**Background**

Small makers of power supplies and sensors fill housings with two-component resin. Filling by hand gives uneven ratios and trapped air. They need a floor-standing, three-axis glue dispensing machine that meters, mixes and places the resin. They run and repair it themselves, so glue that has set must not mean a long stop. It is a middle-priced product: cost matters, but cleaning time matters more.

**Goals**

- Work field 500 × 500 mm, with 100 mm of vertical travel.
- 500 mm/s across the field, reached within 100 mm; 300 mm/s vertically.
- Nozzle position repeatable to ±0.2 mm.
- 20 kg of work on the table, and 8 kg of added tooling on the vertical axis.
- Up to 400 cm³/min of each component, with resin of 1 Pa·s and hardener of 0.1 Pa·s; thicker material may run slower. Ratio settable from 1:1 to 5:1.
- At least 8 litres of each component, kept stirred, warm and free of air; the hardener kept dry.
- Parts that touch mixed glue can be changed or cleaned without realigning the axes. Worn axis drives can be changed with the table left in place.

**Constraints**

- 120 machines a year.
- At most 1,450 mm wide, 1,000 mm deep including everything that moves while it runs, and 1,400 mm high.
- At most 300 kg dry, and movable on its own wheels.
- Tanks are filled through openings no higher than 800 mm.
- 220 V single phase, about 1.5 kW; compressed air at 5 to 7 bar; indoor workshop.
- An emergency stop ends all motion and flow. The vertical axis must not drop when power fails.
- The maker is a small machine builder with a sheet-metal, welding and machining shop. It can't pay for moulds or casting tools; one cheap tool is acceptable if several pieces share it.

## Design

## What the field and the glue demand

The moving bridge, with carriage, head and 8 kg of tooling, comes to about 33 kg by estimate. Reaching 500 mm/s in 100 mm takes 1.25 m/s², so 33 × 1.25 = 41 N plus friction. Head and tooling weigh about 12 kg: 118 N at rest, and 154 N when lifted at 3 m/s².

Resin of 1 Pa·s at 400 cm³/min loses about 1.6 bar per metre in a 6.4 mm hose. I design the glue side for 25 bar.

## What moves, and where the glue lives

| Choice | Taken | Rejected, and why |
|---|---|---|
| Y motion | bridge over a fixed table | A 500 mm table moved by 500 mm sweeps 1,000 mm, the whole depth allowed, before any frame is added. |
| X, Y drive | toothed belt, 75 mm a turn | A 10 mm lead screw turns at 3,000 rpm at 500 mm/s, where a stepper has little torque. The belt asks 400 rpm. |
| Metering | a gear pump with its own motor for each fluid | One motor with fixed gearing can't change the ratio. |
| Pump place | cabinet floor | A pump's drive weighs 1.9 kg and its two steel covers over 0.5 kg each. Two pumps on the head would add about 6 kg to the Z load in these pieces alone. |
| Mixing | driven element in a disposable tube | A still mixer relies on flow alone, which is weak at low rates and uneven ratios. |
| Tanks | sunk through the deck | Tanks standing on the deck would be about 290 mm higher and open at about 945 mm. |

The table takes the left 820 mm of a cabinet 1,250 × 800 mm. Tanks and console take the right, with pumps below. A sheet partition keeps glue away from the electrics.

The work field begins at the table's front edge, and one table screw lies inside it. A button head would stand about 3 mm above the surface there, in the way of fixtures, so this screw is countersunk and flush with the table.

## One extrusion for three axes

All three axes use the same U-shaped profile, 88 mm wide. That is 120 × (0.700 + 0.792 + 0.278) = 212 m a year from one die, the only tool to be bought; the former for the tank cones is turned in the shop. The extrusion isn't accurate enough inside for end blocks, so its ends are milled to 78.6 mm for blocks of 78.5 mm. X and Y share end blocks, shafts, motor mounts and motors.

**Y.** The bridge runs on two size 20 rails with four blocks. Their seats are milled on the welded frame in one holding. A 2 N m stepper gives 1.2 N m running; on a pitch radius of 11.9 mm that is 100 N, against 41 N plus friction.

**X.** The same motor moves about 18 kg, which asks 23 N. Head and tooling hang 167 mm ahead of the beam's centre: 118 × 0.167 = 20 N m, shared by two size 15 blocks. A block of this size takes about 80 N m, to be confirmed with the supplier. The beam bends by about 0.07 mm under 18 kg, but its open section also twists.

**Z.** A 20-tooth pulley gives 60 mm a turn. The motor gives 2.2 N m running, or 230 N, against 154 N. The weight asks 118 N × 9.5 mm = 1.1 N m at rest; the spring-applied brake holds 2 N m. The pulley is overhung, so the bearing beside it carries 1.7 times the belt pull. With 290 N peak and 150 N pretension that is at most 1.7 × (440 + 150) = 1,000 N. A 608 takes 1,370 N static.

**Tooling.** The head has no spare threads, so the slide plate behind it reaches 40 mm below it and carries four M5 threads there, 8 mm deep. The longer plate adds 0.1 kg, or 1 N, to the Z load. With 8 kg on the nozzle's axis, 39 mm ahead of the threads, lifting asks 8 × 12.8 × 0.039 = 4.0 N m; over two rows 20 mm apart that is about 100 N a screw.

## Keeping the two fluids apart until the tube

Each pump has 18-tooth gears of module 1.5, 12 mm wide: 2π × 18 × 1.5² × 12 = 3.05 cm³ a turn, or 458 cm³/min at 150 rpm. At 25 bar it asks 1.2 N m before friction; the geared stepper is rated at 6 N m and gives about 3.5 N m at this speed.

On the head, a needle valve shuts each fluid. The needle is 4.96 mm thick, so 25 bar lifts it with at most 48 N; the spring presses it shut with about 61 N without air. That leaves 13 N for the friction of its seals, so closing without air is to be tested; if it sticks, it needs a stronger spring. The fluids then run through separate passages and meet only in the disposable tube. Solvent and purge air enter behind the shut needles.

Each tank has a 200 mm bore and a straight height of 290 mm: 9.1 litres, plus the cone. It has a stirrer, a heating mat and a vacuum connection; the hardener also gets dry air.

## Pieces and how they are made

At 120 a year, stock sections, sheet and machining need no moulds.

| Family | Material | Process and what it asks |
|---|---|---|
| Frame | S235 tube and flat | sawn and welded; rivet nuts in the thin walls |
| Doors, panels, console | DC01 | laser-cut; doors, partition and console bent, with plain flanges |
| Electrical plate and cover | galvanised DX51D | laser-cut; cover bent |
| Table | stainless 304, 12 mm | laser-cut, one hole countersunk, polished |
| Axis profiles, saddle, chain tray | aluminium 6063-T6 | extruded, sawn, drilled in jigs |
| End blocks, carriages, plates | aluminium 6061-T6 | milled; pocket corners rounded for the cutter |
| Tanks | stainless 304 | rolled shell, spun cone, turned fittings, TIG welded |
| Manifold, valve bodies, spigot, nut | stainless 303 | milled or turned |
| Pump plates, gears, needles, mixer shaft | stainless 420 | machined; sliding and sealing faces ground |
| Pistons, rod guides | brass C360 | turned |

Motors, rails, bearings, belts, seals, fittings, valves and electrical units are bought.

## Lines that follow the head

One cable chain under the table feeds the bridge, and another behind the beam feeds the carriage. Glue, air and solvent lines rise through the deck into a 25 mm conduit tied to a mast, with slack for all three axes.

## Building it and getting back in

Weld the frame, mill its seats, then coat it. Fit the electrics, the Y rails and the bridge's cross plate, then the table. Hang the Y module, and add the X and Z modules. The head is built and leak-tested on the bench. Console, pumps, tanks and hoses follow, and the panels close the cabinet.

For service, one nut frees the mixing tube. The outlet comes off after four screws under its flange and the cross pin in the mixer shaft. Four screws from the front free the whole head; its slide plate stays on the axis. The Y module is screwed from below and leaves through the back, with table and bridge in place.

## Check against the brief

| Target | Verdict |
|---|---|
| Travel 500 × 500 × 100 mm | Met: 532 × 510 × 110 mm between buffers; about 528 × 506 × 101 mm from the home sensors |
| Speeds and run-up | Forces suffice; to be tested |
| ±0.2 mm | To be tested; the steppers run without encoders |
| 20 kg on the table | Carried; stiffness to be tested, see below |
| 8 kg of tooling | Z force and brake suffice, and four threads in the slide plate hold it; beam twist is to be tested |
| 400 cm³/min, 1:1 to 5:1 | Pumps give 458 cm³/min each; hose losses and ratio to be tested |
| 8 litres each | Met: 9.1 litres plus the cone |
| Stirred, warm, air-free, dry | Provided; to be tested with the customer's glue |
| Cleaning and drive changes | Met by the screw access above; no dowels locate the head on its slide plate, so the nozzle's place must be taught again after the whole head comes off |
| Width, depth, height | Within the limits without a guard: about 1,302, 880 and 1,230 mm, with feet, switch handle and moving hoses; to be checked with the guard |
| 300 kg, on wheels | About 240 kg by estimate, without a guard; to be weighed. Four castors of 100 kg each |
| Filling height | Met: 655 mm |
| 1.5 kW | To be tested: 600 W heaters, 120 W vacuum pump, 120 W stirrers, 480 W drives and 62 W controls make 1,382 W before losses; if these take it past the limit, the two heaters must run in turn |
| Air at 5 to 7 bar | Met: at 5 bar the valve piston gives about 147 N, against about 81 N from its spring when fully open |
| Emergency stop, no drop | Stop cuts drives and solenoids, and the brake grips; to be tested. X and Y have no brake: how far they run on has to be worked out with the guard |
| Price | Not costed |

Weak spots that stay open:

- The open beam twists. With 20 N m at mid-span, and no help from rail or end blocks, the nozzle could sink by about 1.3 mm. Its height must be taught with the tooling fitted, at several places along X, as it sinks less near the uprights. If it doesn't return within ±0.2 mm, the beam needs a stiffer section.
- The rear lintel spans 1,170 mm without a post. The table's right rear corner may dip by 0.2 to 0.8 mm under 20 kg. If the work can't bear that, a post must go under the lintel beside the partition, with a foot of its own below the sill, which spans as far.
- The controller should stop a blocked tube below 8 bar. If that fails, 25 bar pushes on the tube with 950 N, above the nut's clamp of about 830 N, and the joint can leak. Protection against this is missed: a pressure switch on each manifold passage, wired into the stop circuit, must stop pumps and flow without the controller. Its place beside the hose elbows and its lead through the conduit have to be worked out; its setting has to be tested with the tube, and each switch adds a corner to flush.
- There is no suck-back, so the nozzle may drip after a shot. If the customer's glue does so, valves with suck-back must replace these.
- The flushing solvent isn't chosen. A flammable one brings vapour to the mixer motor and into the cabinet: the buyer must be asked for one that doesn't burn, or extraction and spark protection have to be worked out.
- The table's side slots are unsealed, and the bridge moves in the open: guarding is missed. A clear guard must enclose the bridge's travel, with an interlocked door that stops axes, mixer and glue but not the tanks' heaters, stirrers and vacuum pump; the cabinet doors, which open onto the bridge's cross plate and belt, need the same interlock, and the teach pendant a place outside. One contactor feeds the drives together with heaters, stirrers and vacuum pump, so a separate circuit for the interlocks has to be worked out. The guard has to fit into the 120 mm of depth and 60 kg still free, and it adds cost.

I haven't drawn the guard, the door interlocks, the pendant's place and the pressure switches yet, so the model that follows lacks them. They hold up its release.

design.py (build123d, millimetres) builds the pieces and their assembly, and ends with product, the parts list, where each made piece names the folder of its shop programs. Its other words: bodies: what moves as one, the first standing still; joins: how the copies of a body hold; joints: a tree, each at 0 in the pose drawn; stops: copies that meet at the end of a range; couples: gears, screws, belts and cables; springs: their two ends; cables: drawn only; order: each copy with the way it comes from, and how far; show: about six seconds of the product at work; carries: the load of its use; yearly: how many are made in a year; spec: the ratings, loads, sizes and flows of such a product; drives: what moves each axis; tools: tool points with their payload. Part 1 of 5:

FILE: design.py
"""Three-axis two-component glue dispenser: fixed table, moving bridge, dynamic mixing valve, two stirred tanks."""

import math
from contextlib import contextmanager

from build123d import *


def both(offset, middle=0):
    return (middle - offset, middle + offset)


def grid(first, second):
    return [(a, b) for a in first for b in second]


def square(side):
    return grid(both(side / 2), both(side / 2))


def polar(radius, angle):
    return (radius * math.cos(math.radians(angle)), radius * math.sin(math.radians(angle)))


def shifted(points, by):
    return [(a + by[0], b + by[1]) for a, b in points]


def row(count, pitch, middle=0):
    return [middle + (k - (count - 1) / 2) * pitch for k in range(count)]


# ---------------------------------------------------------------- Standards
G18, G14, G12, G34 = 9.73, 13.16, 20.96, 26.44  # ISO 228 pipe threads G1/8, G1/4, G1/2 and G3/4
PITCH = {3: 0.5, 4: 0.7, 5: 0.8, 6: 1, 8: 1.25, 10: 1.5, 16: 2, G18: 0.907, G14: 1.337, G12: 1.814, G34: 1.814}
CLEAR = {3: 3.4, 4: 4.5, 5: 5.5, 6: 6.6, 8: 8.5}
CAP_HEAD = {3: 5.5, 4: 7, 5: 8.5, 6: 10}
NEMA23, NEMA23_PILOT, NEMA23_HOLES = 57, 38.1, square(47.14)  # NEMA 23 flange
BEARINGS = {"685": (5, 6.9, 11, 5), "688": (8, 10.6, 16, 5), "698": (8, 11.5, 19, 6), "608": (8, 12.5, 22, 7), "6001": (12, 17.1, 28, 8)}  # bore, inner ring, outside, width
BUTTON_HOLE = 22.4  # IEC 60947-5-1, 22 mm
ROD_SEAL, PUMP_SEAL, STIR_SEAL = (5, 10, 3), (10, 18, 4), (14, 24, 7)  # lip seals: shaft, outside, width
O_RING_DEPTH = 1.2  # for a cord of 1.5
LEAD_IN, PRESS, SEAL_PRESS = 0.4, 0.02, 0.09  # chamfer of seats and shaft ends; interference of bushes, and of seals
EDGE_BREAK = 0.3  # on cut edges that a hand meets; hood, console skin and the ends of long sections are brushed by hand before coating
K5, N7, H7 = 0.005, -0.008, 0.015  # off the nominal size: shafts in bearings, bearing seats, and hubs
J5, SLIP = 0.002, 0.02  # shaft in miniature bearings; play of pilots, and of rings that are set in retaining compound
FLAT, FLAT_L, COUPLING_SCREWS = 0.5, 10, both(6.5)  # flats for the set screws of the couplings
KEYS = {10: (3, 12, 1.8), 12: (4, 16, 2.5)}  # DIN 6885 A, by shaft: side, length, depth in the shaft
CLIPS = {8: (6, 12, 0.7), 12: (9, 18.5, 1.1)}  # DIN 6799, by shaft: groove, outside, thickness

# ---------------------------------------------------------------- Cabinet
WIDTH, DEPTH = 1250, 800
POST, RAIL_H, TUBE_WALL, TUBE_R = 40, 30, 2, 3
FRAME_Z, FRAME_TOP = 82, 570
SILL, LINTEL = FRAME_Z + RAIL_H, FRAME_TOP - RAIL_H
OPEN_W, OPEN_D, OPEN_H = WIDTH - 2 * POST, DEPTH - 2 * POST, LINTEL - SILL
MULLION_X = 531
CORNERS = grid((POST / 2, WIDTH - POST / 2), (POST / 2, DEPTH - POST / 2))
SHEET, PANEL_T, PANEL_RIM = 2, 1.2, 20
RIM_HOLE, SIDE_HOLES, PARTITION_GAP = 11, both(300), 3
DOOR_GAP, PIVOT_IN, DOOR_WASHER, PIVOT_SHOULDERS = 2.5, 26, 1.6, (5, 8)
DOOR_H = OPEN_H - 2 * DOOR_GAP
DOOR_Z = SILL + DOOR_WASHER + DOOR_H / 2
LEFT_DOOR_W = MULLION_X - 1.5 * POST - 2 * DOOR_GAP
RIGHT_DOOR_W = WIDTH - MULLION_X - 1.5 * POST - 2 * DOOR_GAP
POST_CORNER = (PIVOT_IN + TUBE_R, RIM_HOLE - TUBE_R)  # an open door comes to lie against it
DOOR_SWING = round(180 - math.degrees(math.asin((RIM_HOLE + TUBE_R) / math.hypot(*POST_CORNER)) + math.atan2(*POST_CORNER[::-1])), 1)
PULL_W, PULL_H, PULL_IN, PULL_Z = 48, 78, 66, 322
PULL_CUT = (PULL_W - 8, PULL_H - 8)
CATCH_Y, CATCH_HOLES, STRIKE = 29, both(16), (16, 30)
FLOOR_IN, FLOOR_TOP = PANEL_RIM + 2, SILL + SHEET
PARTITION_H = LINTEL - FLOOR_TOP - PARTITION_GAP
PARTITION_Z = FLOOR_TOP + PARTITION_H / 2
FOOT_PLATE, FOOT_PLATE_T, FOOT_BOSS_H = 146, 6, 18
UNDERSIDE = FRAME_Z - FOOT_PLATE_T
CASTER_IN, CASTER_HOLES, WHEEL_D, CASTER_TRAIL, WHEEL_LIFT = 88, square(52), 63, 18, 1
REAR_T, REAR_HOLES = 1.5, row(4, 360)
FAN_AT, FAN_HOLES = (230, 330), square(105)  # 120 mm fan; x and z on the rear panel
MAINS_AT, AIR_AT = (110, 200), (870, 200)
ISOLATOR_AT, ISOLATOR_DEPTH = (240, 140), 62  # from the middle of the left panel
EARTH_POINTS = {"mains": (110, 700), "left floor": (90, 130), "right floor": (1200, 215), "rear floor": (1170, 720)}  # masked for coating

# ---------------------------------------------------------------- Table
TABLE_W, TABLE_T, TABLE_GAP, BAR_H, SLOT = 820, 12, 23, 19, 42
TABLE_X, TABLE_Z = TABLE_W / 2, FRAME_TOP + TABLE_GAP + BAR_H
TABLE_TOP = TABLE_Z + TABLE_T
TABLE_HOLES = row(3, 337)
FLUSH_SCREW = (0, (POST - DEPTH) / 2)  # from the table's middle; it lies in the work field
GUARD_FOOT, GUARD_HOLE, GUARD_SCREWS = 22, 14, row(3, 280)
DECK_T = 3
DECK_TOP = FRAME_TOP + DECK_T
GROMMET_D, PARTITION_HOLES = 40, [(295, 400), (350, 400), (345, 230)]
DECK_HOLES = HOSE_HOLE, AIR_HOLE, VACUUM_HOLE, CONSOLE_HOLE, TANK_CABLE_HOLE = (868, 420), (874, 548), (1180, 285), (1060, 170), (1170, 492)
RIBS_Y = (255, 520)  # ahead of the tanks and between them

# ---------------------------------------------------------------- Linear modules: x along, y across, z up from the base
MODULE_W, MODULE_WALL, MODULE_FLOOR, MODULE_H, MODULE_STEP = 88, 5, 8, 59, 3
INSIDE = MODULE_W / 2 - MODULE_WALL
END_SEAT, END_PLAY, END_RUN_OUT = INSIDE + 0.3, 0.05, 11  # the walls are milled to width where the end blocks sit
END_L, END_HALF, END_TOP, POCKET_HALF, POCKET_L = 60, END_SEAT - END_PLAY, 65, 14, 37
WALL_SCREW, WALL_SCREW_Z = 7, (18, 46)
FOOT_SCREW, FOOT_SCREW_Y, FOOT_SEAT, DOWEL_Y = 12.5, both(9), 32, 30
COVER_W, COVER_Y = 52, both(21)
AXLE_IN, AXLE_Z, AXLE_L, JACK_Y, JACK_SEAT, TAKE_UP = 42, 46, 58, both(21), 5, 3
SHAFT_D, SHAFT_OUT, SHAFT_COLLAR, PASS_D = 8, 18, (10.5, 3), 17
BELT_PITCH, BELT_BACK, PULLEY_TEETH, PULLEY_D = 5, 1.7, 15, 22.7  # HTD 5M
Z_BELT_PITCH, Z_BELT_BACK, Z_PULLEY_TEETH, Z_PULLEY_D, Z_IDLER_TEETH, Z_IDLER_D = 3, 1.2, 20, 18.3, 25, 23.1  # HTD 3M
IDLER_L, Z_HUB, GROOVE_W, GROOVE_DEPTH, CLAMP_TEETH = 24, 6, 3.2, 2.2, row(8, BELT_PITCH)
BUFFER_D, BUFFER_H, BUFFER_AT = 15, 5, (-28, 39)  # one at each end of Z
LARGE_BUFFER_D, LARGE_BUFFER_H, LARGE_BUFFERS_AT = 16, 10, grid(both(22), [40])  # a pair at each end of X and Y
MOUNT_L, MOUNT_FLOOR, MOUNT_HOLES = 40, 6, grid(both(12.5), both(7.5))
MOUNT_PILOT, PILOT_HOLE = 10, 20  # the pilot passes the profile and enters the bearing's seat
NEAR_BEARING = MOUNT_PILOT + 0.5  # the mount seats on the profile, and its pilot stops short of the bearing
RAIL_PITCH = 60
EG15 = dict(rail=(15, 12.5), screw=4, seat=7.2, block=(40, 34, 24), holes=grid([0], both(13)))
EG20 = dict(rail=(20, 15.5), screw=5, seat=7, block=(69, 42, 28), holes=square(32))
CARRIAGE_Z, BELT_TOP = MODULE_FLOOR + EG15["block"][2], AXLE_Z + PULLEY_D / 2
CARRIAGE_HALF, WING_IN, WING_Y, WING_TOP = 38, 28, both(33), 70
X_BLOCK_SEAT, Z_BLOCK_SEAT = 47, 37
CLAMP_T, CLAMP_HOLES = 5, grid(both(12), both(17.5))
CARRIAGE_TOP = BELT_TOP - CLAMP_T
SENSOR_Y, SENSOR_BACK, SENSOR_HOLES, SENSOR_LEAD_Z = 31, 9, both(9), 13
FLAG_L, FLAG_T, FLAG_Y, FLAG_HOLES = 24, 1, 23.5, both(6)

# ---------------------------------------------------------------- Y axis
BRIDGE_Y = 622
BEARER_X, BEARER_H, RAIL_SEAT = both(260, TABLE_X), 25, 2
Y_RAIL_L, Y_RAIL_HOLES = 710, row(12, RAIL_PITCH)
Y_RAIL_Z = LINTEL + BEARER_H
CROSS_L, CROSS_W, CROSS_T, CROSS_Z = 780, 140, 15, Y_RAIL_Z + EG20["block"][2]
Y_BLOCKS, CROSS_SEAT, Y_LINK = both(45), 9.5, 50
Y_LENGTH, Y_BASE, Y_CARRIAGE_L, Y_CARRIAGE_OFF, Y_WING_HOLES = 700, 515, 50, -15, (-18, -6)
Y_START = (DEPTH - Y_LENGTH) / 2
Y_AT = DEPTH - Y_START - BRIDGE_Y - Y_CARRIAGE_OFF  # the module runs from the rear to its motor at the front
SEAT_T, SEAT_IN, SEAT_POST, SEAT_SCREWS = 10, 31, 16, both(30)
UPRIGHT_X, UPRIGHT_T, UPRIGHT_W, UPRIGHT_Z = 14, 25, 80, 626
RISER_T, RISER_W, RISER_TOP, RISER_FEET = 15, 50, 712, both(15)
RISER_HOLES, RISER_X = grid(both(14), (14, 72)), TABLE_X - UPRIGHT_X - UPRIGHT_T + RISER_T / 2
CHAIN_W, CHAIN_H, CHAIN_PITCH, CHAIN_LINKS, CHAIN_HOLES = 28, 18, 25, {"Y chain": 12, "X chain": 15}, grid([10], both(6))
JUNCTION_T, JUNCTION_Y, JUNCTION_HOLES = 14, (-48, -20), grid([-33], (8, 74))
SHELF_X, SHELF_Z = 735, 460

# ---------------------------------------------------------------- X axis
BEAM_Z, X_LENGTH, HEAD_X = 782, TABLE_W - 2 * UPRIGHT_X, 217
X_AT = HEAD_X - UPRIGHT_X
X_RAIL_L, X_RAIL_HOLES = 670, row(11, RAIL_PITCH)
X_CARRIAGE_L, X_BLOCKS, WING_HOLES = 120, both(40), both(35)
MAST_IN, MAST_D, MAST_L, MAST_FOOT_D, MAST_FOOT_T, MAST_FOOT_H = 29, 18, 335, 58, 6, 16
MAST_SCREW_Z, COVER_PITCH = 11, 14
CONDUIT_D, TIE_SPAN, TIES = 25, 25, [(908, 15), (1048, 45), (1162, 140)]  # height of each tie, and the bearing of the conduit from the mast
HOSE_TIES = [(841, 638, 822), (848, 634, 765)]
BIGHT = [("frame", (842, 424, 700), (-0.1, 0.1, 1)), ("frame", (838, 480, 762), (0, 1, 0)), ("bridge", (856, 584, 694), (0, 1, 0))]  # the hoses' slack for Y: body, place, heading
COVER_SCREWS = both(COVER_PITCH, MAST_IN)
SADDLE_LEG, SADDLE_T, SADDLE_HOLES = 90, 10, grid(both(24), (28, 76))
SADDLE_Z = BEAM_Z + WING_TOP
TRAY_L, TRAY_X, TRAY_Z, TRAY_T, TRAY_DROP, TRAY_HOLES = 680, 372, 842, 3, 16, row(3, 280)
TRAY_W, TRAY_H, CHAIN_OUT, CHAIN_FIX = 40, 25, 22, 320
CHAIN_Y = BRIDGE_Y + MODULE_W / 2 + CHAIN_OUT
ARM_Z, ARM_T, ARM_HOLES, ARM_LINK_X = 928, 4, grid(both(8), [20]), -8

# ---------------------------------------------------------------- Z axis
Z_BASE_Y, Z_START, Z_LENGTH, Z_AT = 574, 762, 278, 160
Z_IDLER_END, Z_DRIVE_END, Z_AXLE_IN, Z_BELT_Z = 28, 36, 18, 50.5
Z_HUB_AT = Z_BELT_Z + 8 + Z_HUB / 2
Z_IDLER_Y = (Z_IDLER_D - Z_PULLEY_D) / 2
Z_POCKET_Z, STUD_D, STUD_SEAT, STUD_LOW, STUD_NUT_Z, STUD_JACK_Z, STUD_WASHER = 39, 11, 36, 8.5, 20, 29, 4
Z_RAIL_L, Z_RAIL_HOLES, Z_RAIL_MID = 210, row(4, RAIL_PITCH), 135
Z_CARRIAGE_L, Z_BLOCKS, Z_CHANNEL, Z_CLAMP_L, Z_CLAMP_H = 94, both(27), 42, 44, 16
Z_CLAMP_HOLES, Z_CLAMP_TEETH, Z_GROOVE, Z_CLAMP_LIP = grid(both(10), [-1]), row(14, Z_BELT_PITCH), (2, 1.3), 2
Z_RELIEF_R, Z_RELIEF = 15, 5  # the carriage clears the idler's flange while the buffer gives
FAR_BEARING = MODULE_W / 2 + POCKET_HALF  # from the motor mount
Z_COVER_L, Z_COVER_SCREWS = 252, (5, 247)
HOOD_T, HOOD_TOP, HOOD_DEPTH, HOOD_SIDE, HOOD_FRONT = 1.5, 1053, 230, 58, 38
HOOD_AHEAD = END_TOP + SHEET
HOOD_OUT = HOOD_T + 0.1  # from the profile, with room for the powder coat

# ---------------------------------------------------------------- Mixing head: origin on the nozzle axis, under the manifold
NOZZLE_Y, HEAD_Z = 455, 841
PLATE_W, PLATE_H, PLATE_T, PLATE_RECESS = 80, 144, 10, 5
SLIDE_BACK, SLIDE_ENDS = Z_BASE_Y - WING_TOP - NOZZLE_Y, (-40, 126)
PLATE_BACK = SLIDE_BACK - PLATE_T
PLATE_FRONT = PLATE_BACK - PLATE_T
PLATE_HOLES = grid(WING_Y, [Z_START + Z_AT - HEAD_Z + u for u in WING_HOLES])
HEAD_SCREWS = grid(both(19), (30, 51))
TOOL_HOLES, SLIDE_RELIEF = grid(both(30), (-30, -10)), 12  # threads for added tooling; up to this height the slide plate clears the Z cover's screws
MANIFOLD_H, NOSE_HALF, NOSE_FRONT = 17, 26, 30
GALLERY_D, GALLERY_Z, FLUSH_X = 5, 11, 47
MANIFOLD_SCREWS, MANIFOLD_DOWELS = grid(both(19), [GALLERY_Z]), grid(both(9), [GALLERY_Z])
VALVE_X, VALVE_W, VALVE_HOLES = 44, 30, square(22)
BODY_H, INLET_Z, SEAT_D, SEAT_Z, GUIDE_PILOT = 24, 8, 3.5, 4, 3
GLAND_DEPTH = 2 * ROD_SEAL[2] + GUIDE_PILOT
GUIDE_ROOM = 0.2  # over the rod guide's shoulder, so that the cylinder seats on its four posts
VALVE_POST, CYLINDER_H, CYLINDER_BORE, CYLINDER_FLOOR, AIR_PORTS = 15, 32, 20, 8, (10.5, 26)
MOUTH_D, MOUTH_Z = 21, 22.5  # the piston's ring passes the upper port without touching
CYLINDER_Z = BODY_H + VALVE_POST
PISTON_Z, PISTON_H, STROKE, ROD_D = 11.5, 6, 3, 5
CAP_T, CAP_SPIGOT, TIE_ROD_L, TIE_ROD_IN = 4, 2, 88, 8
NEEDLE_D, STROKE_THREAD, KNOB_D, KNOB_H, NUT_FLATS, NUT_FACE, NUT_CONE = ROD_D - 0.04, 20, 18, 15, 28, 25, 4
SPRING_D, SPRING_WIRE, SPRING_FREE, SPRING_L = 15, 1.5, 21.5, CYLINDER_H - CAP_SPIGOT - PISTON_Z - PISTON_H
MIXER_PLATE_Z, MIXER_PLATE_T, MIXER_HOLES = 59, 8, square(42)
MIXER_PLATE_SCREWS, MIXER_PLATE_DOWELS = (grid(both(x), [MIXER_PLATE_Z + MIXER_PLATE_T / 2]) for x in (14, 6))
SPIGOT_D, SPIGOT_L, NUT_THREAD, NUT_PITCH, OUTLET_X, PASSAGE_D = 22, 15, 24, 1.5, 7.5, 2.5
FLANGE_D, FLANGE_T, FLANGE_SCREWS, PORT_X, WEEP_Y, NOSE_D = 44, 5, grid(both(8), both(15.5)), 8.2, 19, 19
BRASS_Z, BRASS_SCREWS = 48, both(5.5)
CLIP_AT, CLIP_SLOPE, CLIP_W, CLIP_D, CLIP_SCREW = (88, 163), 23, 14, 30, 21
BRACKET_T, BRACKET_SCREWS = 4, grid((18, 33), [136])
HOOK_Z, TIP_Z, BAYONET = -23, -127, 60

# ---------------------------------------------------------------- Tanks: origin on the deck
TANKS = {"A": (1022, 645, 0), "B": (1022, 395, 180)}  # x, y, turn
TANK_D, TANK_TOP, TANK_LOW, CONE_H, CONE_FLAT = 204, 50, -240, 35, 52
RING_D, RING_T, LID_T = 240, 8, 8
RING_HOLES = [polar(111, a) for a in range(0, 360, 60)]
GASKET_T, GASKET_GAP = 2.5, 2  # squeezed by 20%
LID_Z = TANK_TOP + GASKET_GAP
LID_TOP = LID_Z + LID_T
STIR_HOLES, STIR_POST, STIR_D, STIR_LOW, STIR_HIGH = square(66.5), 124, 12, -235, 148  # 80 mm gear motor: holes on a circle of 94
STIR_POST_D, POST_PILOT, GEARHEAD_H = 14, 10, 52
HOUSING_H, HOUSING_PILOT, STIR_SEAL_Z, STIR_BEARINGS = 56, 34, 6, (22, 48)
PADDLE_HOLES, PADDLE_FLAT, PADDLE_T = (15, 55), 5.5, 3
BARB_AT, GAUGE_AT, VENT_AT, FLOAT_AT, FILL_AT = (-62, -46), (-80, 22), (-76, -14), (0, 80), (72, 0)
FILL_D, FILL_H, OUTLET_PILOT, OUTLET_L = 38, 22, 20, 18

# ---------------------------------------------------------------- Gear pumps: z along the drive shaft
PUMPS = {"A": (1010, 520), "B": (1010, 270)}
GEAR_MODULE, GEAR_TEETH, GEAR_W, BACKLASH, GEAR_PLAY, JOURNAL = 1.5, 18, 12, 0.08, 0.01, 10
GEAR_CENTRES, JOURNAL_D, JOURNAL_R = GEAR_MODULE * GEAR_TEETH, JOURNAL - 0.03, 0.6
GEAR_AXES = [(0, 0), (0, -GEAR_CENTRES)]
PUMP_SIZE, PUMP_COVER, BUSH_L = (56, 78), 18, 10
PUMP_SCREWS = grid(both(21), both(31, -GEAR_CENTRES / 2))
PUMP_DOWELS, PUMP_TIES = [(-21, 5), (21, -32)], [(21, 5), (-21, -32)]
TIP_PLAY, PUMP_PILOT, PUMP_PILOT_H, STAND_FLOOR = 0.025, 26, 3, 5.5
PUMP_PORTS = grid(both(11), [-GEAR_CENTRES / 2])
MESH_LAND, MESH_GROOVE_W, MESH_GROOVE_R = 3.7, 5, 1.5  # relief grooves beside the mesh, and the land that parts them
STAND_L, STAND_AXIS, STAND_FOOT, STAND_WINDOW, STAND_FEET = 50, 64, 10, 23, grid(both(46), (12, 38))
VACUUM_AT, VACUUM_FEET = (1120, 120), grid(both(60), both(48))
SOLVENT_AT, SOLVENT_FEET = (915, 122), grid([0], both(70))
AIR_UNITS = {"Air regulator": (100, 470), "Blanket regulator": (200, 470), "Solenoid bank": (620, 430), "Flush valves": (500, 270)}  # y and z on the partition
AIR_FEET = grid(both(28), [0])
AIR_HOLES = [point for at in AIR_UNITS.values() for point in shifted(AIR_FEET, at)]

# ---------------------------------------------------------------- Console: origin under the middle of its front edge
CONSOLE_W, CONSOLE_D, CONSOLE_H, CONSOLE_FRONT, SLOPE, CONSOLE_Y = 378, 232, 182, 75, 47, 8
CONSOLE_X = WIDTH - CONSOLE_W / 2
CONSOLE_FEET, CONSOLE_BACK_HOLES = grid(both(CONSOLE_W / 2 - 52), (50, 200)), grid(both(CONSOLE_W / 2 - 14), (85, 160))
SCREEN_AT, SCREEN, SCREEN_CUT, GLASS = (-77, 83), (194, 102), (184, 92), (150, 58)
METERS_AT, METER, METER_CUT = grid((77, 149), [109]), (48, 48), (45, 45)
SELECTOR_AT, PURGE_AT = (80, 52), (153, 52)
STOP_AT, TOWER_AT = (-76, 138), (-78, 187)
START_AT, RESET_AT = shifted(grid(both(48), [0]), STOP_AT)
KNOBS_AT, TOGGLES_AT = grid((72, 141), [194]), grid((68, 137), [138])
PENDANT_AT = (847, 200)

# ---------------------------------------------------------------- Electrical plate: origin in the middle of its face
STRUT_Y, STRUT_W, STRUT_T = 430, 30, 8
EPLATE_W, EPLATE_H, EPLATE_Z = 640, 320, 285
EPLATE_HOLES = grid([x - TABLE_X for x in BEARER_X], both(150))
DIN_Y, DIN_L, DIN_HOLES = 85, 620, row(2, 604)
DIN_UNITS = {"Breaker": (-277, 36, 82, 70), "Contactor": (-232, 45, 78, 85), "Safety relay": (-182, 45, 100, 110), "Drive supply": (-110, 86, 125, 125), "Logic supply": (-40, 40, 125, 110),
             "PLC": (43, 114, 100, 75), "Relay block": (141, 72, 90, 70), "Fuse block": (196, 30, 70, 60), "Terminal strip": (255, 80, 50, 45)}  # x, width, height, depth
DRIVER_ROW = grid(row(6, 40, -132), [-80])
DRIVERS_AT = {"Stepper driver": DRIVER_ROW[:5], "Mixer driver": DRIVER_ROW[5:], "Speed controller": grid(both(299), [-80])}
DRIVER_HOLES = grid([0], both(56))
SHROUD_X, SHROUD_Y, SHROUD_LIFT = (-406, 398), both(167), 160
MOTION_AT, MOTION_HOLES = (74, -80), grid(both(78), [0])
DUCT_Y, DUCT_W, DUCT_H, DUCT_HOLES = 2, 34, 40, both(200)
UNIT_HOLES = [point for places in DRIVERS_AT.values() for at in places for point in shifted(DRIVER_HOLES, at)] + shifted(MOTION_HOLES, MOTION_AT)
RAIL_HOLES = grid(DIN_HOLES, [DIN_Y]) + grid(DUCT_HOLES, [DUCT_Y])
BOARD_AT, BOARD_W, BOARD_H, BOARD_T, BOARD_LIFT = (219, -80), 110, 70, 1.6, 8
BOARD_PLUGS = {"supply": (-38, 27), "brake": (-14, 27), "valve": (8, 27), "flush": (30, 27), "x": (-36, -28), "y": (-20, -28), "z": (-4, -28), "control": (24, -28)}
BOARD_HOLES = grid(both(BOARD_W / 2 - 5), both(BOARD_H / 2 - 5))

# ---------------------------------------------------------------- M5 rivet nuts in the thin walls: face, its place and the points on it
RIVET_HOLE, CLINCH_HOLE = 7, 5.4  # M4 clinch nuts serve where both sides can be reached
PIVOT_NUTS = ("+z", RAIL_H / 2, grid(both(OPEN_W / 2 - PIVOT_IN), [RIM_HOLE - POST / 2]))
REAR_NUTS = ("+y", POST / 2, grid(REAR_HOLES, [0]))
SIDE_NUTS = ("-y", -POST / 2, grid(SIDE_HOLES, [0]))
PARTITION_NUTS = ("+z", RAIL_H / 2, grid(SIDE_HOLES, [RIM_HOLE - POST / 2]))
GUARD_NUTS = ("-z", -RAIL_H / 2, grid(GUARD_SCREWS, [GUARD_HOLE - POST / 2]))
FRONT_SEAT_NUTS, REAR_SEAT_NUTS = (("+z", RAIL_H / 2, shifted(grid(SEAT_SCREWS, [y]), (WIDTH / 2 - TABLE_X, 0))) for y in both(POST / 2 - SEAT_IN))
CATCH_NUTS = [(face, at, grid([CATCH_Y - POST / 2], [OPEN_H / 2 + z for z in CATCH_HOLES])) for face, at in zip(("-x", "+x"), both(POST / 2))]
PUMP_FEET = [(x + along, y + across) for x, y in PUMPS.values() for across, along in STAND_FEET]
FLOOR_NUTS = ("+z", SHEET, [*PUMP_FEET, *shifted(VACUUM_FEET, VACUUM_AT), *shifted(SOLVENT_FEET, SOLVENT_AT), *EARTH_POINTS.values()])

# ---------------------------------------------------------------- Catalogue sizes of bought units that place something
AXIS_COUPLING, PUMP_COUPLING, STIR_COUPLING, MIXER_COUPLING = (SHAFT_D, 20, 25), (JOURNAL, 30, 34), (STIR_D, 40, 46), (ROD_D, 13, 18)  # bore, outside, length
FOOT_STEM, UNIT_FOOT, BLOCK_THREAD, STUD_FLANGE = 115, 3, 7.5, 0.8
STEPPER_L, Z_STEPPER_L, STEPPER_FLANGE, SOCKET_OUT, SOCKET_IN, BRAKE_L, REDUCER_L, MIXER_L = 76, 112, 5, 36, 8, 40, 50, 83
ELBOW_OUT, ELBOW_UP, FLUSH_OUT, AIR_OUT, AIR_BACK = 23, 34, 61, 13, 15
TEE_L, TEE_BRANCH, RELIEF_L, RELIEF_BRANCH = 34, (22, 14), 70, (46, 46)  # a branch: its length and its place
SENSOR_PORT, SENSOR_L, CHECK_OUT = 16, 45, 22
BARB_L, VENT_L, OUTLET_VALVE_L, FLOAT_HEAD, STIR_BOX = 58, 80, 62, 16, 52
HEATER_Z, HEATER_H, HEATER_T = -225, 110, 1.2
VACUUM_H, VACUUM_INTAKE, TRAP_H, TRAP_PORTS, SOLVENT_H = 122, (42, 0), 90, grid(both(12), [0]), 250
DRIVER_H, DRIVER_PLUGS, MOTION_H, MOTION_PLUGS = 86, both(26), 45, both(44)
BEZEL_T, GLASS_AT, SCREEN_DEPTH, METER_DEPTH, OPERATOR_DEPTH, SMALL_DEPTH, COLLAR_H = 4, (0, 5), 32, 70, 40, 20, 7
TOWER_D, LENS_H, LENS_Z, PENDANT_L = 50, 39, row(3, 46, 191), 230

# ================================================================ Features
WAYS = {"+x": (1, 0, 0), "-x": (-1, 0, 0), "+y": (0, 1, 0), "-y": (0, -1, 0), "+z": (0, 0, 1), "-z": (0, 0, -1)}
CENTRE = [(0, 0)]
CUT = Mode.SUBTRACT


def frame(origin, x="+x", z="+z"):
    return Location(Plane(origin, x_dir=WAYS[x], z_dir=WAYS[z]))


def spots(face, at, points):
    """Places on the face that looks that way, z outward; points give the other two coordinates in x, y, z order."""
    k = "xyz".index(face[1])
    return [frame((*p[:k], at, *p[k:]), "+y" if k == 0 else "+x", face) for p in points]


def block(xs, ys, zs, mode=Mode.ADD, r=0, on=Plane.XY):
    """A rectangle with corner radius r, extruded between two heights."""
    width, height = abs(xs[1] - xs[0]), abs(ys[1] - ys[0])
    with BuildSketch(on.offset(zs[0])) as outline:
        with Locations((sum(xs) / 2, sum(ys) / 2)):
            RectangleRounded(width, height, r) if r else Rectangle(width, height)
    extrude(outline.sketch, amount=zs[1] - zs[0], dir=on.z_dir, mode=mode)


def pad(size, zs, at=(0, 0), mode=Mode.ADD, r=0, on=Plane.XY):
    block(both(size[0] / 2, at[0]), both(size[1] / 2, at[1]), zs, mode, r, on)


def prism(corners, zs, mode=Mode.ADD, on=Plane.XY):
    """A polygon, extruded between two heights; a corner's third number is its radius."""
    with BuildSketch(on.offset(zs[0])) as outline:
        Polygon(*[c[:2] for c in corners], align=None)
        for x, y, r in (c for c in corners if len(c) == 3):
            fillet(outline.vertices().sort_by_distance((x, y, 0))[0], r)
    extrude(outline.sketch, amount=zs[1] - zs[0], dir=on.z_dir, mode=mode)


def symmetric(half):
    return [*half, *[(-c[0], *c[1:]) for c in reversed(half)]]


def hexagon(flats, zs, mode=Mode.ADD, on=Plane.XY):
    prism([polar(flats / math.sqrt(3), a) for a in range(0, 360, 60)], zs, mode, on)


def boss(face, at, points, d, height, mode=Mode.ADD):
    with Locations(*spots(face, at, points)):
        Cylinder(d / 2, height, align=(Align.CENTER, Align.CENTER, Align.MIN), mode=mode)


def revolved(points, mode=Mode.ADD):
    """A half section of (radius, z), revolved about z."""
    points = [p for p, before in zip(points, [points[-1], *points]) if math.dist(p, before) > 1e-6]
    with BuildSketch(Plane.XZ) as half:
        Polygon(*points, align=None)
    return revolve(half.sketch, Axis.Z, mode=mode)


def turned(start, outside, inside=(), edge=LEAD_IN):
    """A round body from z = start upward. Steps are (d, up to z), cones (d, d, up to z); both ends are chamfered."""
    def side(steps, toward):
        points, z = [], start
        for step in steps:
            points += [(step[0] / 2, z), (step[-2] / 2, step[-1])]
            z = step[-1]
        (r0, z0), (r1, z1) = points[0], points[-1]
        low, high = (edge if len(step) == 2 else 0 for step in (steps[0], steps[-1]))
        return [(r0 + toward * low, z0), (r0, z0 + low), *points[1:-1], (r1, z1 - high), (r1 + toward * high, z1)]

    bore = side(inside, 1) if inside else [(0, start), (0, outside[-1][-1])]
    revolved(side(outside, -1) + bore[::-1])


def hole(face, at, points, d, depth, kind="drill", pitch=None):
    """Holes into a face: drill, tap (with its deeper core hole), seat (H7, with a lead-in), bore (H7, led in by a drill's cone), recess (flat floor) or sink (90 degrees)."""
    r = d / 2
    if kind == "tap":
        pitch = pitch or PITCH[d]
        wall = [(r, 0), (r, -depth), (r - pitch / 2, -depth), (r - pitch / 2, -depth - 2 * pitch)]
    elif kind == "seat":
        wall = [(r + LEAD_IN, 0), (r, -LEAD_IN), (r, -depth)]
    elif kind == "bore":
        wall = [(r + 0.5, 0), (r, -0.2), (r, -depth)]
    elif kind == "sink":
        wall = [(r, 0), (r - depth, -depth)]
    else:
        wall = [(r, 0), (r, -depth)]
    cutter = revolved([(0, 0), *wall, (0, wall[-1][1])], Mode.PRIVATE)
    with Locations(*spots(face, at, points)):
        add(cutter, mode=CUT)


def counterbore(face, at, points, size, depth, head_depth):
    hole(face, at, points, CLEAR[size], depth)
    hole(face, at, points, CAP_HEAD[size] + 1, head_depth, "recess")


def bearing_seat(size):
    """Diameter and depth."""
    return BEARINGS[size][2] + N7, BEARINGS[size][3]


def shaft_flat(d, zs, depth=FLAT):
    block(both(d), (-d, depth - d / 2), zs, CUT)


def parallel_key(d, z, mode=Mode.ADD):
    """A key on the -y side of a shaft, or its keyway."""
    side, length, depth = KEYS[d]
    with BuildSketch(Plane.XZ.offset(d / 2 - depth)) as outline:
        with Locations((0, z)):
            SlotOverall(length, side, rotation=90)
    extrude(outline.sketch, amount=side, mode=mode)


def key_inset(d):
    """From a shaft's end to the middle of its key."""
    return KEYS[d][1] / 2 + 2


def fold(corner, out, up, width, t, leg):
    """A flange bent through 90 degrees at an inside radius of t; corner is the middle of its outer edge."""
    plane = Plane(corner, x_dir=WAYS[out], z_dir=Vector(WAYS[out]).cross(Vector(WAYS[up])))
    with BuildSketch(plane) as section:
        with BuildLine():
            CenterArc((-2 * t, 2 * t), 2 * t, -90, 90)
            Polyline((0, 2 * t), (0, leg), (-t, leg), (-t, 2 * t))
            CenterArc((-2 * t, 2 * t), t, -90, 90)
            Line((-2 * t, t), (-2 * t, 0))
        make_face()
    extrude(section.sketch, amount=width / 2, both=True)


def pan(xs, ys, t, legs):
    """A sheet on z = 0 with outer sizes xs and ys; legs gives the height of the flange at each edge that has one."""
    flat = [(ends[0] + 2 * t * ("-" + k in legs), ends[1] - 2 * t * ("+" + k in legs)) for k, ends in zip("xy", (xs, ys))]
    block(*flat, (0, t))
    for way, leg in legs.items():
        along = flat[way[1] == "x"]
        edge = (xs if way[1] == "x" else ys)[way[0] == "+"]
        corner = (edge, sum(along) / 2, 0) if way[1] == "x" else (sum(along) / 2, edge, 0)
        fold(corner, way, "+z", along[1] - along[0], t, leg)


def tube(size, ends, on=Plane.XY):
    pad(size, ends, r=TUBE_R, on=on)
    pad([s - 2 * TUBE_WALL for s in size], ends, mode=CUT, r=TUBE_R - TUBE_WALL, on=on)


def angle(width, height, t, ends):
    """An angle section along x, with legs along y and z."""
    prism([(0, 0), (width, 0), (width, t), (t, t), (t, height), (0, height)], ends, on=Plane.YZ)


def panel(width, height, fixings, d=CLEAR[5]):
    """A cabinet panel with a rim all round, and fixing holes in the upper and lower rims."""
    pan(both(width / 2), both(height / 2), PANEL_T, dict.fromkeys(("-y", "+y", "-x", "+x"), PANEL_RIM))
    for face, at in zip(("-y", "+y"), both(height / 2)):
        hole(face, at, grid(fixings, [RIM_HOLE]), d, PANEL_T)


# ================================================================ Frame and cabinet
def make_post():
    with BuildPart() as p:
        tube((POST, POST), (0, FRAME_TOP - FRAME_Z))
    return p.part


def make_mullion():
    with BuildPart() as p:
        tube((POST, POST), (0, OPEN_H))
        for nuts in CATCH_NUTS:
            hole(*nuts, RIVET_HOLE, TUBE_WALL)
    return p.part


def make_table_spacer():
    with BuildPart() as p:
        tube((POST, POST), (0, TABLE_GAP))
    return p.part


def make_front_rail():
    with BuildPart() as p:
        tube((POST, RAIL_H), both(OPEN_W / 2), Plane.YZ)
        hole(*PIVOT_NUTS, RIVET_HOLE, TUBE_WALL)
    return p.part


def make_rear_rail():
    with BuildPart() as p:
        tube((POST, RAIL_H), both(OPEN_W / 2), Plane.YZ)
        hole(*REAR_NUTS, RIVET_HOLE, TUBE_WALL)
    return p.part


def make_front_lintel():
    with BuildPart() as p:
        add(make_front_rail())
        hole(*FRONT_SEAT_NUTS, RIVET_HOLE, TUBE_WALL)
    return p.part


def make_rear_lintel():
    with BuildPart() as p:
        add(make_rear_rail())
        hole(*REAR_SEAT_NUTS, RIVET_HOLE, TUBE_WALL)
        jacks = shifted(grid(JACK_Y, [0]), (WIDTH / 2 - TABLE_X, LINTEL + RAIL_H / 2 - Y_BASE - AXLE_Z))
        hole("+y", POST / 2, jacks, RIVET_HOLE, POST)  # a key reaches the Y belt's jack screws
    return p.part


def make_floor_rail():
    with BuildPart() as p:
        tube((POST, RAIL_H), both(OPEN_D / 2), Plane.YZ)
    return p.part


def make_side_rail():
    with BuildPart() as p:
        add(make_floor_rail())
        hole(*SIDE_NUTS, RIVET_HOLE, TUBE_WALL)
    return p.part


def make_guard_rail():
    with BuildPart() as p:
        add(make_side_rail())
        hole(*GUARD_NUTS, RIVET_HOLE, TUBE_WALL)
    return p.part


def make_partition_rail():
    with BuildPart() as p:
        add(make_floor_rail())
        hole(*PARTITION_NUTS, RIVET_HOLE, TUBE_WALL)
    return p.part


def make_middle_rail():
    with BuildPart() as p:
        add(make_partition_rail())
        hole(*GUARD_NUTS, RIVET_HOLE, TUBE_WALL)
    return p.part


def make_deck_ledge():
    with BuildPart() as p:
        block((0, OPEN_D), both(STRUT_T / 2), both(STRUT_W / 2))
    return p.part


def make_deck_rib():
    with BuildPart() as p:
        block((0, WIDTH - POST - TABLE_W - STRUT_T), both(STRUT_T / 2), both(STRUT_W / 2))
    return p.part


def make_table_bar():
    with BuildPart() as p:
        pad((TABLE_W, POST), both(BAR_H / 2))
        hole("+z", BAR_H / 2, grid(TABLE_HOLES, [0]), 6, 12, "tap")
    return p.part


def make_rail_bearer():  # both rail seats and their datum edges are milled in one holding of the welded frame
    with BuildPart() as p:
        top, half = BEARER_H / 2, EG20["rail"][0] / 2
        pad((OPEN_D, POST), both(top))
        block(both(Y_RAIL_L / 2 + 4), (-half, half + 1), (top - RAIL_SEAT, top), CUT, 3.5)
        hole("+z", top - RAIL_SEAT, grid(Y_RAIL_HOLES, [0]), 5, 12, "tap")
    return p.part


def make_module_seat():
    with BuildPart() as p:
        height, foot = SEAT_T + LINTEL - Y_BASE, Y_START + FOOT_SCREW
        block(both(MODULE_W / 2), (SEAT_IN - SEAT_POST / 2, foot + FOOT_SCREW), (0, SEAT_T))
        block(both(MODULE_W / 2), both(SEAT_POST / 2, SEAT_IN), (0, height))
        hole("+z", height, grid(SEAT_SCREWS, [SEAT_IN]), CLEAR[5], height)
        hole("+z", SEAT_T, grid(FOOT_SCREW_Y, [foot]), 6, SEAT_T, "tap")
    return p.part


def make_strut():
    with BuildPart() as p:
        pad((STRUT_W, STRUT_T), (0, LINTEL + RAIL_SEAT - FLOOR_TOP))
        hole("-y", -STRUT_T / 2, [(0, EPLATE_Z - FLOOR_TOP + z) for _, z in EPLATE_HOLES[:2]], 5, STRUT_T, "tap")
    return p.part


def make_chain_shelf():
    with BuildPart() as p:
        pan(both(30), both(OPEN_D / 2), SHEET, dict.fromkeys(("-y", "+y"), LINTEL + 20 - SHELF_Z))
        hole("-z", 0, [(y, CHAIN_FIX + x) for x, y in CHAIN_HOLES], CLINCH_HOLE, SHEET)
    return p.part


def make_foot_plate():
    with BuildPart() as p:
        block((0, FOOT_PLATE), (0, FOOT_PLATE), (0, FOOT_PLATE_T), r=TUBE_R)
        hole("+z", FOOT_PLATE_T, [CORNERS[0]], 22.2, FOOT_PLATE_T)
        hole("+z", FOOT_PLATE_T, shifted(CASTER_HOLES, (CASTER_IN, CASTER_IN)), 6, FOOT_PLATE_T, "tap")
    return p.part


def make_foot_boss():
    with BuildPart() as p:
        turned(0, [(22, FOOT_PLATE_T), (26, FOOT_BOSS_H)])
        hole("+z", FOOT_BOSS_H, CENTRE, 16, FOOT_BOSS_H, "tap")
    return p.part


def make_floor():
    with BuildPart() as p:
        block((FLOOR_IN, WIDTH - FLOOR_IN), (FLOOR_IN, DEPTH - FLOOR_IN), (0, SHEET))
        for at in [*CORNERS[1::2], (MULLION_X, POST / 2)]:
            pad((POST + 12, POST + 12), (0, SHEET), at, CUT, 2)
        for at in CORNERS[::2]:  # the doors' heels swing in here
            pad((2 * POST + 3 * PIVOT_IN, POST + 12), (0, SHEET), at, CUT, 2)
        hole("+z", SHEET, grid([TABLE_W - RIM_HOLE], [DEPTH / 2 + y for y in SIDE_HOLES]), CLEAR[8], SHEET)
        hole(*FLOOR_NUTS, RIVET_HOLE, SHEET)
    return p.part


def make_deck():
    with BuildPart() as p:
        block((TABLE_W, WIDTH), (0, DEPTH), (0, DECK_T), r=TUBE_R)
        for x, y, _ in TANKS.values():
            hole("+z", DECK_T, [(x, y)], TANK_D + 5, DECK_T)
            hole("+z", DECK_T, shifted(RING_HOLES[::2], (x, y)), CLEAR[6], DECK_T)
        hole("+z", DECK_T, DECK_HOLES, GROMMET_D, DECK_T)
        hole("+z", DECK_T, shifted(CONSOLE_FEET, (CONSOLE_X, CONSOLE_Y)), CLEAR[4], DECK_T)
    return p.part


def make_table():
    with BuildPart() as p:
        x, y, notch = TABLE_W / 2, DEPTH / 2, OPEN_D / 2
        prism(symmetric([(x, -y, 2), (x, -notch, 2), (x - SLOT, -notch, 6), (x - SLOT, notch, 6), (x, notch, 2), (x, y, 2)]), (0, TABLE_T))
        hole("+z", TABLE_T, grid(TABLE_HOLES, both(y - POST / 2)), CLEAR[6], TABLE_T)
        hole("+z", TABLE_T, [FLUSH_SCREW], 13.48, 3.6, "sink")
    return p.part


def make_slot_guard():
    with BuildPart() as p:
        pan((0, GUARD_FOOT), both(OPEN_D / 2 - 1), SHEET, {"-x": TABLE_TOP - FRAME_TOP})
        hole("+z", SHEET, grid([GUARD_HOLE], GUARD_SCREWS), CLEAR[5], SHEET)
    return p.part


def door(width, hinge):
    """hinge: the side of its pivots, -1 or 1 along x."""
    panel(width, DOOR_H, [hinge * (width / 2 + DOOR_GAP - PIVOT_IN)], 6.3)
    pad(PULL_CUT, (0, PANEL_T), (-hinge * (width / 2 - PULL_IN), PULL_Z - DOOR_Z), CUT, 2)


def make_left_door():
    with BuildPart() as p:
        door(LEFT_DOOR_W, 1)
    return p.part


def make_right_door():
    with BuildPart() as p:
        door(RIGHT_DOOR_W, -1)
    return p.part


def make_door_strike():
    with BuildPart() as p:
        pad(STRIKE, (0, SHEET), r=1)
    return p.part


def make_side_panel():  # it laps over the frame and comes off from outside
    with BuildPart() as p:
        pad((OPEN_D + POST, OPEN_H + 2 * RAIL_H - 8), (0, REAR_T), r=5)
        hole("-z", 0, grid(SIDE_HOLES, both((OPEN_H + RAIL_H) / 2)), CLEAR[5], REAR_T)
        with BuildSketch():  # vents
            with Locations(*grid(row(3, 110), row(5, 14, 130))):
                SlotOverall(90, 6)
        extrude(amount=REAR_T, mode=CUT)
    return p.part


def make_switch_panel():  # the left side
    with BuildPart() as p:
        add(make_side_panel())
        hole("-z", 0, [ISOLATOR_AT], BUTTON_HOLE, REAR_T)
    return p.part


def on_rear_panel(at):
    return (at[0] - WIDTH / 2, at[1] - SILL - OPEN_H / 2)


def make_rear_panel():
    with BuildPart() as p:
        pad((OPEN_W + POST, OPEN_H + 2 * RAIL_H - 8), (0, REAR_T), r=5)
        hole("-z", 0, grid(REAR_HOLES, both((OPEN_H + RAIL_H) / 2)), CLEAR[5], REAR_T)
        for at in shifted(grid([0], row(9, 11)), on_rear_panel(FAN_AT)):
            pad((90, 6), (0, REAR_T), at, CUT, 2)
        hole("-z", 0, shifted(FAN_HOLES, on_rear_panel(FAN_AT)), CLEAR[4], REAR_T)
        hole("-z", 0, [on_rear_panel(MAINS_AT), on_rear_panel(AIR_AT)], 16.4, REAR_T)
    return p.part


def make_partition():
    with BuildPart() as p:
        panel(OPEN_D - 4, PARTITION_H, SIDE_HOLES)
        for points, d in ((AIR_HOLES, CLINCH_HOLE), (PARTITION_HOLES, GROMMET_D)):
            hole("-z", 0, [(DEPTH / 2 - y, z - PARTITION_Z) for y, z in points], d, PANEL_T)
    return p.part


def make_electrical_plate():
    with BuildPart() as p:
        pad((EPLATE_W, EPLATE_H), (-SHEET, 0), r=5)
        hole("+z", 0, EPLATE_HOLES, CLEAR[5], SHEET)
        hole("+z", 0, RAIL_HOLES + UNIT_HOLES, CLINCH_HOLE, SHEET)
        hole("+z", 0, shifted(BOARD_HOLES, BOARD_AT), 4.2, SHEET)
    return p.part


def make_switchgear_cover():  # it shuts the mains off from both doors, and takes a key to remove
    with BuildPart() as p:
        pan(SHROUD_X, SHROUD_Y, PANEL_T, {"-y": SHROUD_LIFT, "+y": PANEL_RIM})
        hole("-z", 0, EPLATE_HOLES, CLEAR[5], PANEL_T)
    return p.part


def make_interface_board():
    with BuildPart() as p:
        pad((BOARD_W, BOARD_H), (0, BOARD_T))
        hole("+z", BOARD_T, BOARD_HOLES, 3.2, BOARD_T)
    return p.part


# ================================================================ Console
SLOPE_PLANE = Plane(Pos(0, 0, CONSOLE_FRONT) * Rot(SLOPE, 0, 0))


def console_knees(inset):
    """The two bends of the console's section, inset from its outside."""
    run = (CONSOLE_H - CONSOLE_FRONT) / math.tan(math.radians(SLOPE))
    return [(inset, CONSOLE_FRONT - inset * math.tan(math.radians(45 - SLOPE / 2)), 2 * SHEET - inset),
            (run + inset * math.tan(math.radians(SLOPE / 2)), CONSOLE_H - inset, 2 * SHEET - inset)]


def make_console_skin():
    with BuildPart() as p:
        section = [(0, SHEET), *console_knees(0), (CONSOLE_D, CONSOLE_H), (CONSOLE_D, CONSOLE_H - SHEET), *console_knees(SHEET)[::-1], (SHEET, SHEET)]
        prism(section, both(CONSOLE_W / 2), on=Plane.YZ)
        pad(SCREEN_CUT, (-SHEET, 0), SCREEN_AT, CUT, on=SLOPE_PLANE)
        for at in METERS_AT:
            pad(METER_CUT, (-SHEET, 0), at, CUT, on=SLOPE_PLANE)
        with BuildSketch(SLOPE_PLANE):
            with Locations(SELECTOR_AT, PURGE_AT):
                Circle(BUTTON_HOLE / 2)
        extrude(amount=-SHEET, mode=CUT)
        hole("+z", CONSOLE_H, [STOP_AT, TOWER_AT, START_AT, RESET_AT], BUTTON_HOLE, SHEET)
        hole("+z", CONSOLE_H, KNOBS_AT + TOGGLES_AT, CLEAR[8], SHEET)
    return p.part

def make_console_left_side():
    with BuildPart() as p:
        back, low, high = CONSOLE_D - 2 * SHEET, 2 * SHEET, CONSOLE_H - SHEET
        prism([(SHEET, low), *console_knees(SHEET), (back, high), (back, low)], (0, SHEET))
        fold(((SHEET + back) / 2, 0, 0), "-y", "+z", back - SHEET, SHEET, 62)
        fold((CONSOLE_D, (low + high) / 2, 0), "+x", "+z", high - low, SHEET, 22)
        hole("-y", 0, [(y, CONSOLE_W / 2 + x) for x, y in CONSOLE_FEET[:2]], CLINCH_HOLE, SHEET)
        hole("+x", CONSOLE_D, [(z, CONSOLE_W / 2 + x) for x, z in CONSOLE_BACK_HOLES[:2]], CLINCH_HOLE, SHEET)
    return p.part


def make_console_right_side():
    with BuildPart() as p:
        add(make_console_left_side())
        mirror(about=Plane.XY, mode=Mode.REPLACE)
    return p.part


def make_console_back():
    with BuildPart() as p:
        block(both(CONSOLE_W / 2), (SHEET, CONSOLE_H), (0, SHEET), r=2)
        hole("+z", SHEET, CONSOLE_BACK_HOLES, CLEAR[4], SHEET)
    return p.part


# ================================================================ Bridge
def make_cross_plate():
    with BuildPart() as p:
        pad((CROSS_L, CROSS_W), (0, CROSS_T))
        for x in both(140):
            pad((130, 80), (0, CROSS_T), (x, 0), CUT, 15)
        blocks = [point for at in grid([x - TABLE_X for x in BEARER_X], Y_BLOCKS) for point in shifted(EG20["holes"], at)]
        counterbore("+z", CROSS_T, blocks, 5, CROSS_T, CROSS_T - CROSS_SEAT)
        hole("+z", CROSS_T, grid(WING_Y, [Y_CARRIAGE_OFF - x for x in Y_WING_HOLES]), 5, CROSS_T, "tap")
        hole("+z", CROSS_T, grid(both(RISER_X), RISER_FEET), CLEAR[6], CROSS_T)
        hole("+z", CROSS_T, [(SHELF_X - TABLE_X + y, Y_LINK + x) for x, y in CHAIN_HOLES], 4, CROSS_T, "tap")
    return p.part


def make_riser():
    with BuildPart() as p:
        foot = CROSS_Z + CROSS_T
        prism(symmetric([(RISER_W / 2, 0), (RISER_W / 2, RISER_TOP - foot, 8)]), both(RISER_T / 2), on=Plane.YZ)
        hole("-x", -RISER_T / 2, shifted(RISER_HOLES, (0, UPRIGHT_Z - foot)), 5, RISER_T, "tap")
        hole("-z", 0, grid([0], RISER_FEET), 6, 18, "tap")
    return p.part


def make_upright():
    with BuildPart() as p:
        top = BEAM_Z - UPRIGHT_Z
        block((0, UPRIGHT_T), both(UPRIGHT_W / 2), (0, top))
        prism(symmetric([(RISER_W / 2 + 0.05, 0), (RISER_W / 2 + 0.05, RISER_TOP - UPRIGHT_Z, 7)]), (UPRIGHT_T - RISER_T, UPRIGHT_T), CUT, Plane.YZ)
        hole("-x", 0, RISER_HOLES, CLEAR[5], UPRIGHT_T - RISER_T)
        hole("+z", top, grid([FOOT_SCREW], FOOT_SCREW_Y), 6, 16, "tap")
        hole("+z", top, [(FOOT_SCREW, DOWEL_Y)], 5, 9, "seat")
        hole("-x", 0, JUNCTION_HOLES, 4, 8, "tap")
    return p.part


def make_saddle():
    with BuildPart() as p:
        angle(SADDLE_LEG, SADDLE_LEG, SADDLE_T, both(MODULE_W / 2))
        hole("-z", 0, shifted(grid(WING_HOLES, WING_Y), (0, BRIDGE_Y - Z_BASE_Y)), CLEAR[5], SADDLE_T)
        hole("-y", 0, SADDLE_HOLES, CLEAR[5], SADDLE_T)
        hole("-y", 0, [(x, ARM_Z - SADDLE_Z - z) for x, z in ARM_HOLES], 4, SADDLE_T, "tap")
    return p.part


def make_chain_tray():
    with BuildPart() as p:
        angle(TRAY_W, TRAY_H, TRAY_T, both(TRAY_L / 2))
        hole("-y", 0, grid(TRAY_HOLES, [TRAY_DROP]), CLEAR[4], TRAY_T)
        hole("-z", 0, [(-CHAIN_FIX - x, CHAIN_OUT + y) for x, y in CHAIN_HOLES], CLINCH_HOLE, TRAY_T)
    return p.part


def make_chain_arm():
    with BuildPart() as p:
        reach = CHAIN_Y - Z_BASE_Y - SADDLE_T
        pan(both(17), (0, reach + 16), ARM_T, {"-y": 28})
        hole("-y", 0, ARM_HOLES, CLEAR[4], ARM_T)
        hole("-z", 0, [(-ARM_LINK_X - x, reach + y) for x, y in CHAIN_HOLES], 4, ARM_T, "tap")
    return p.part


def make_mast():
    with BuildPart() as p:
        turned(0, [(MAST_D, MAST_L)], edge=1)
    return p.part


def make_mast_foot():
    with BuildPart() as p:
        turned(0, [(MAST_FOOT_D, MAST_FOOT_T), (32, MAST_FOOT_H)], [(MAST_D + 0.1, MAST_FOOT_H)])
        hole("+z", MAST_FOOT_T, grid(both(COVER_PITCH), COVER_Y), CLEAR[4], MAST_FOOT_T)
        hole("+y", 16, [(0, MAST_SCREW_Z)], 5, 8, "tap")
    return p.part


def make_hood():
    with BuildPart() as p:
        pan(both(MODULE_W / 2 + HOOD_OUT), (0, HOOD_DEPTH), HOOD_T, {"-x": HOOD_SIDE, "+x": HOOD_SIDE, "-y": HOOD_FRONT})
        screws = grid([HOOD_AHEAD - z for z in WALL_SCREW_Z], [HOOD_TOP - Z_START - Z_LENGTH + WALL_SCREW])
        for face, at in zip(("-x", "+x"), both(MODULE_W / 2 + HOOD_OUT)):
            hole(face, at, screws, CLEAR[4], HOOD_T)
    return p.part


# ================================================================ Linear modules
def from_ends(length, *distances):
    return [x for d in distances for x in (d, length - d)]


def sensor_place(length, drive_end):
    return length - drive_end - BUFFER_H - SENSOR_BACK


def module_section():
    half = MODULE_W / 2
    return symmetric([(half - 2, 0), (half - 2, MODULE_STEP), (half, MODULE_STEP), (half, MODULE_H), (INSIDE, MODULE_H), (INSIDE, MODULE_FLOOR)])


def end_seats(length, idler_end, drive_end):
    return [(-2 * END_RUN_OUT, idler_end + END_RUN_OUT + 1), (length - drive_end - END_RUN_OUT - 1, length + 2 * END_RUN_OUT)]


def module_profile(length, idler_end, drive_end):
    """The extrusion of all three axes, with the seats and holes for end blocks and home sensor."""
    half = MODULE_W / 2
    prism(module_section(), (0, length), on=Plane.YZ)
    for span in end_seats(length, idler_end, drive_end):
        block(span, both(END_SEAT), (MODULE_FLOOR, MODULE_H), CUT, END_RUN_OUT)
    for face, at in zip(("-y", "+y"), both(half)):
        hole(face, at, grid(from_ends(length, WALL_SCREW), WALL_SCREW_Z), CLEAR[4], MODULE_WALL)
    sensor = sensor_place(length, drive_end)
    hole("-z", 0, grid([sensor + x for x in SENSOR_HOLES], [SENSOR_Y]), 3, MODULE_FLOOR, "tap")
    hole("+y", half, [(sensor, SENSOR_LEAD_Z)], 6, MODULE_WALL)


def lying_profile(length):
    module_profile(length, END_L, END_L)
    hole("-z", 0, grid(from_ends(length, FOOT_SCREW), FOOT_SCREW_Y), CLEAR[6], MODULE_FLOOR)
    hole("+y", MODULE_W / 2, [(length - AXLE_IN, AXLE_Z)], PILOT_HOLE, MODULE_WALL)
    hole("+y", MODULE_W / 2, shifted(MOUNT_HOLES, (length - AXLE_IN, AXLE_Z)), CLEAR[4], MODULE_WALL)


def make_y_profile():
    with BuildPart() as p:
        lying_profile(Y_LENGTH)
        hole("-z", 0, grid([Y_AT + x for x in Y_WING_HOLES], WING_Y), 10, MODULE_FLOOR)  # the carriage's screws pass here
    return p.part


def make_x_profile():
    with BuildPart() as p:
        lying_profile(X_LENGTH)
        hole("-z", 0, grid([X_LENGTH / 2 + x for x in X_RAIL_HOLES], [0]), 4, MODULE_FLOOR, "tap")
        hole("-z", 0, list(zip(from_ends(X_LENGTH, FOOT_SCREW), both(-DOWEL_Y))), 5 + H7, MODULE_FLOOR, "seat")
        hole("+y", MODULE_W / 2, grid([TRAY_X - UPRIGHT_X + x for x in TRAY_HOLES], [TRAY_Z - TRAY_DROP - BEAM_Z]), 4, MODULE_WALL, "tap")
    return p.part
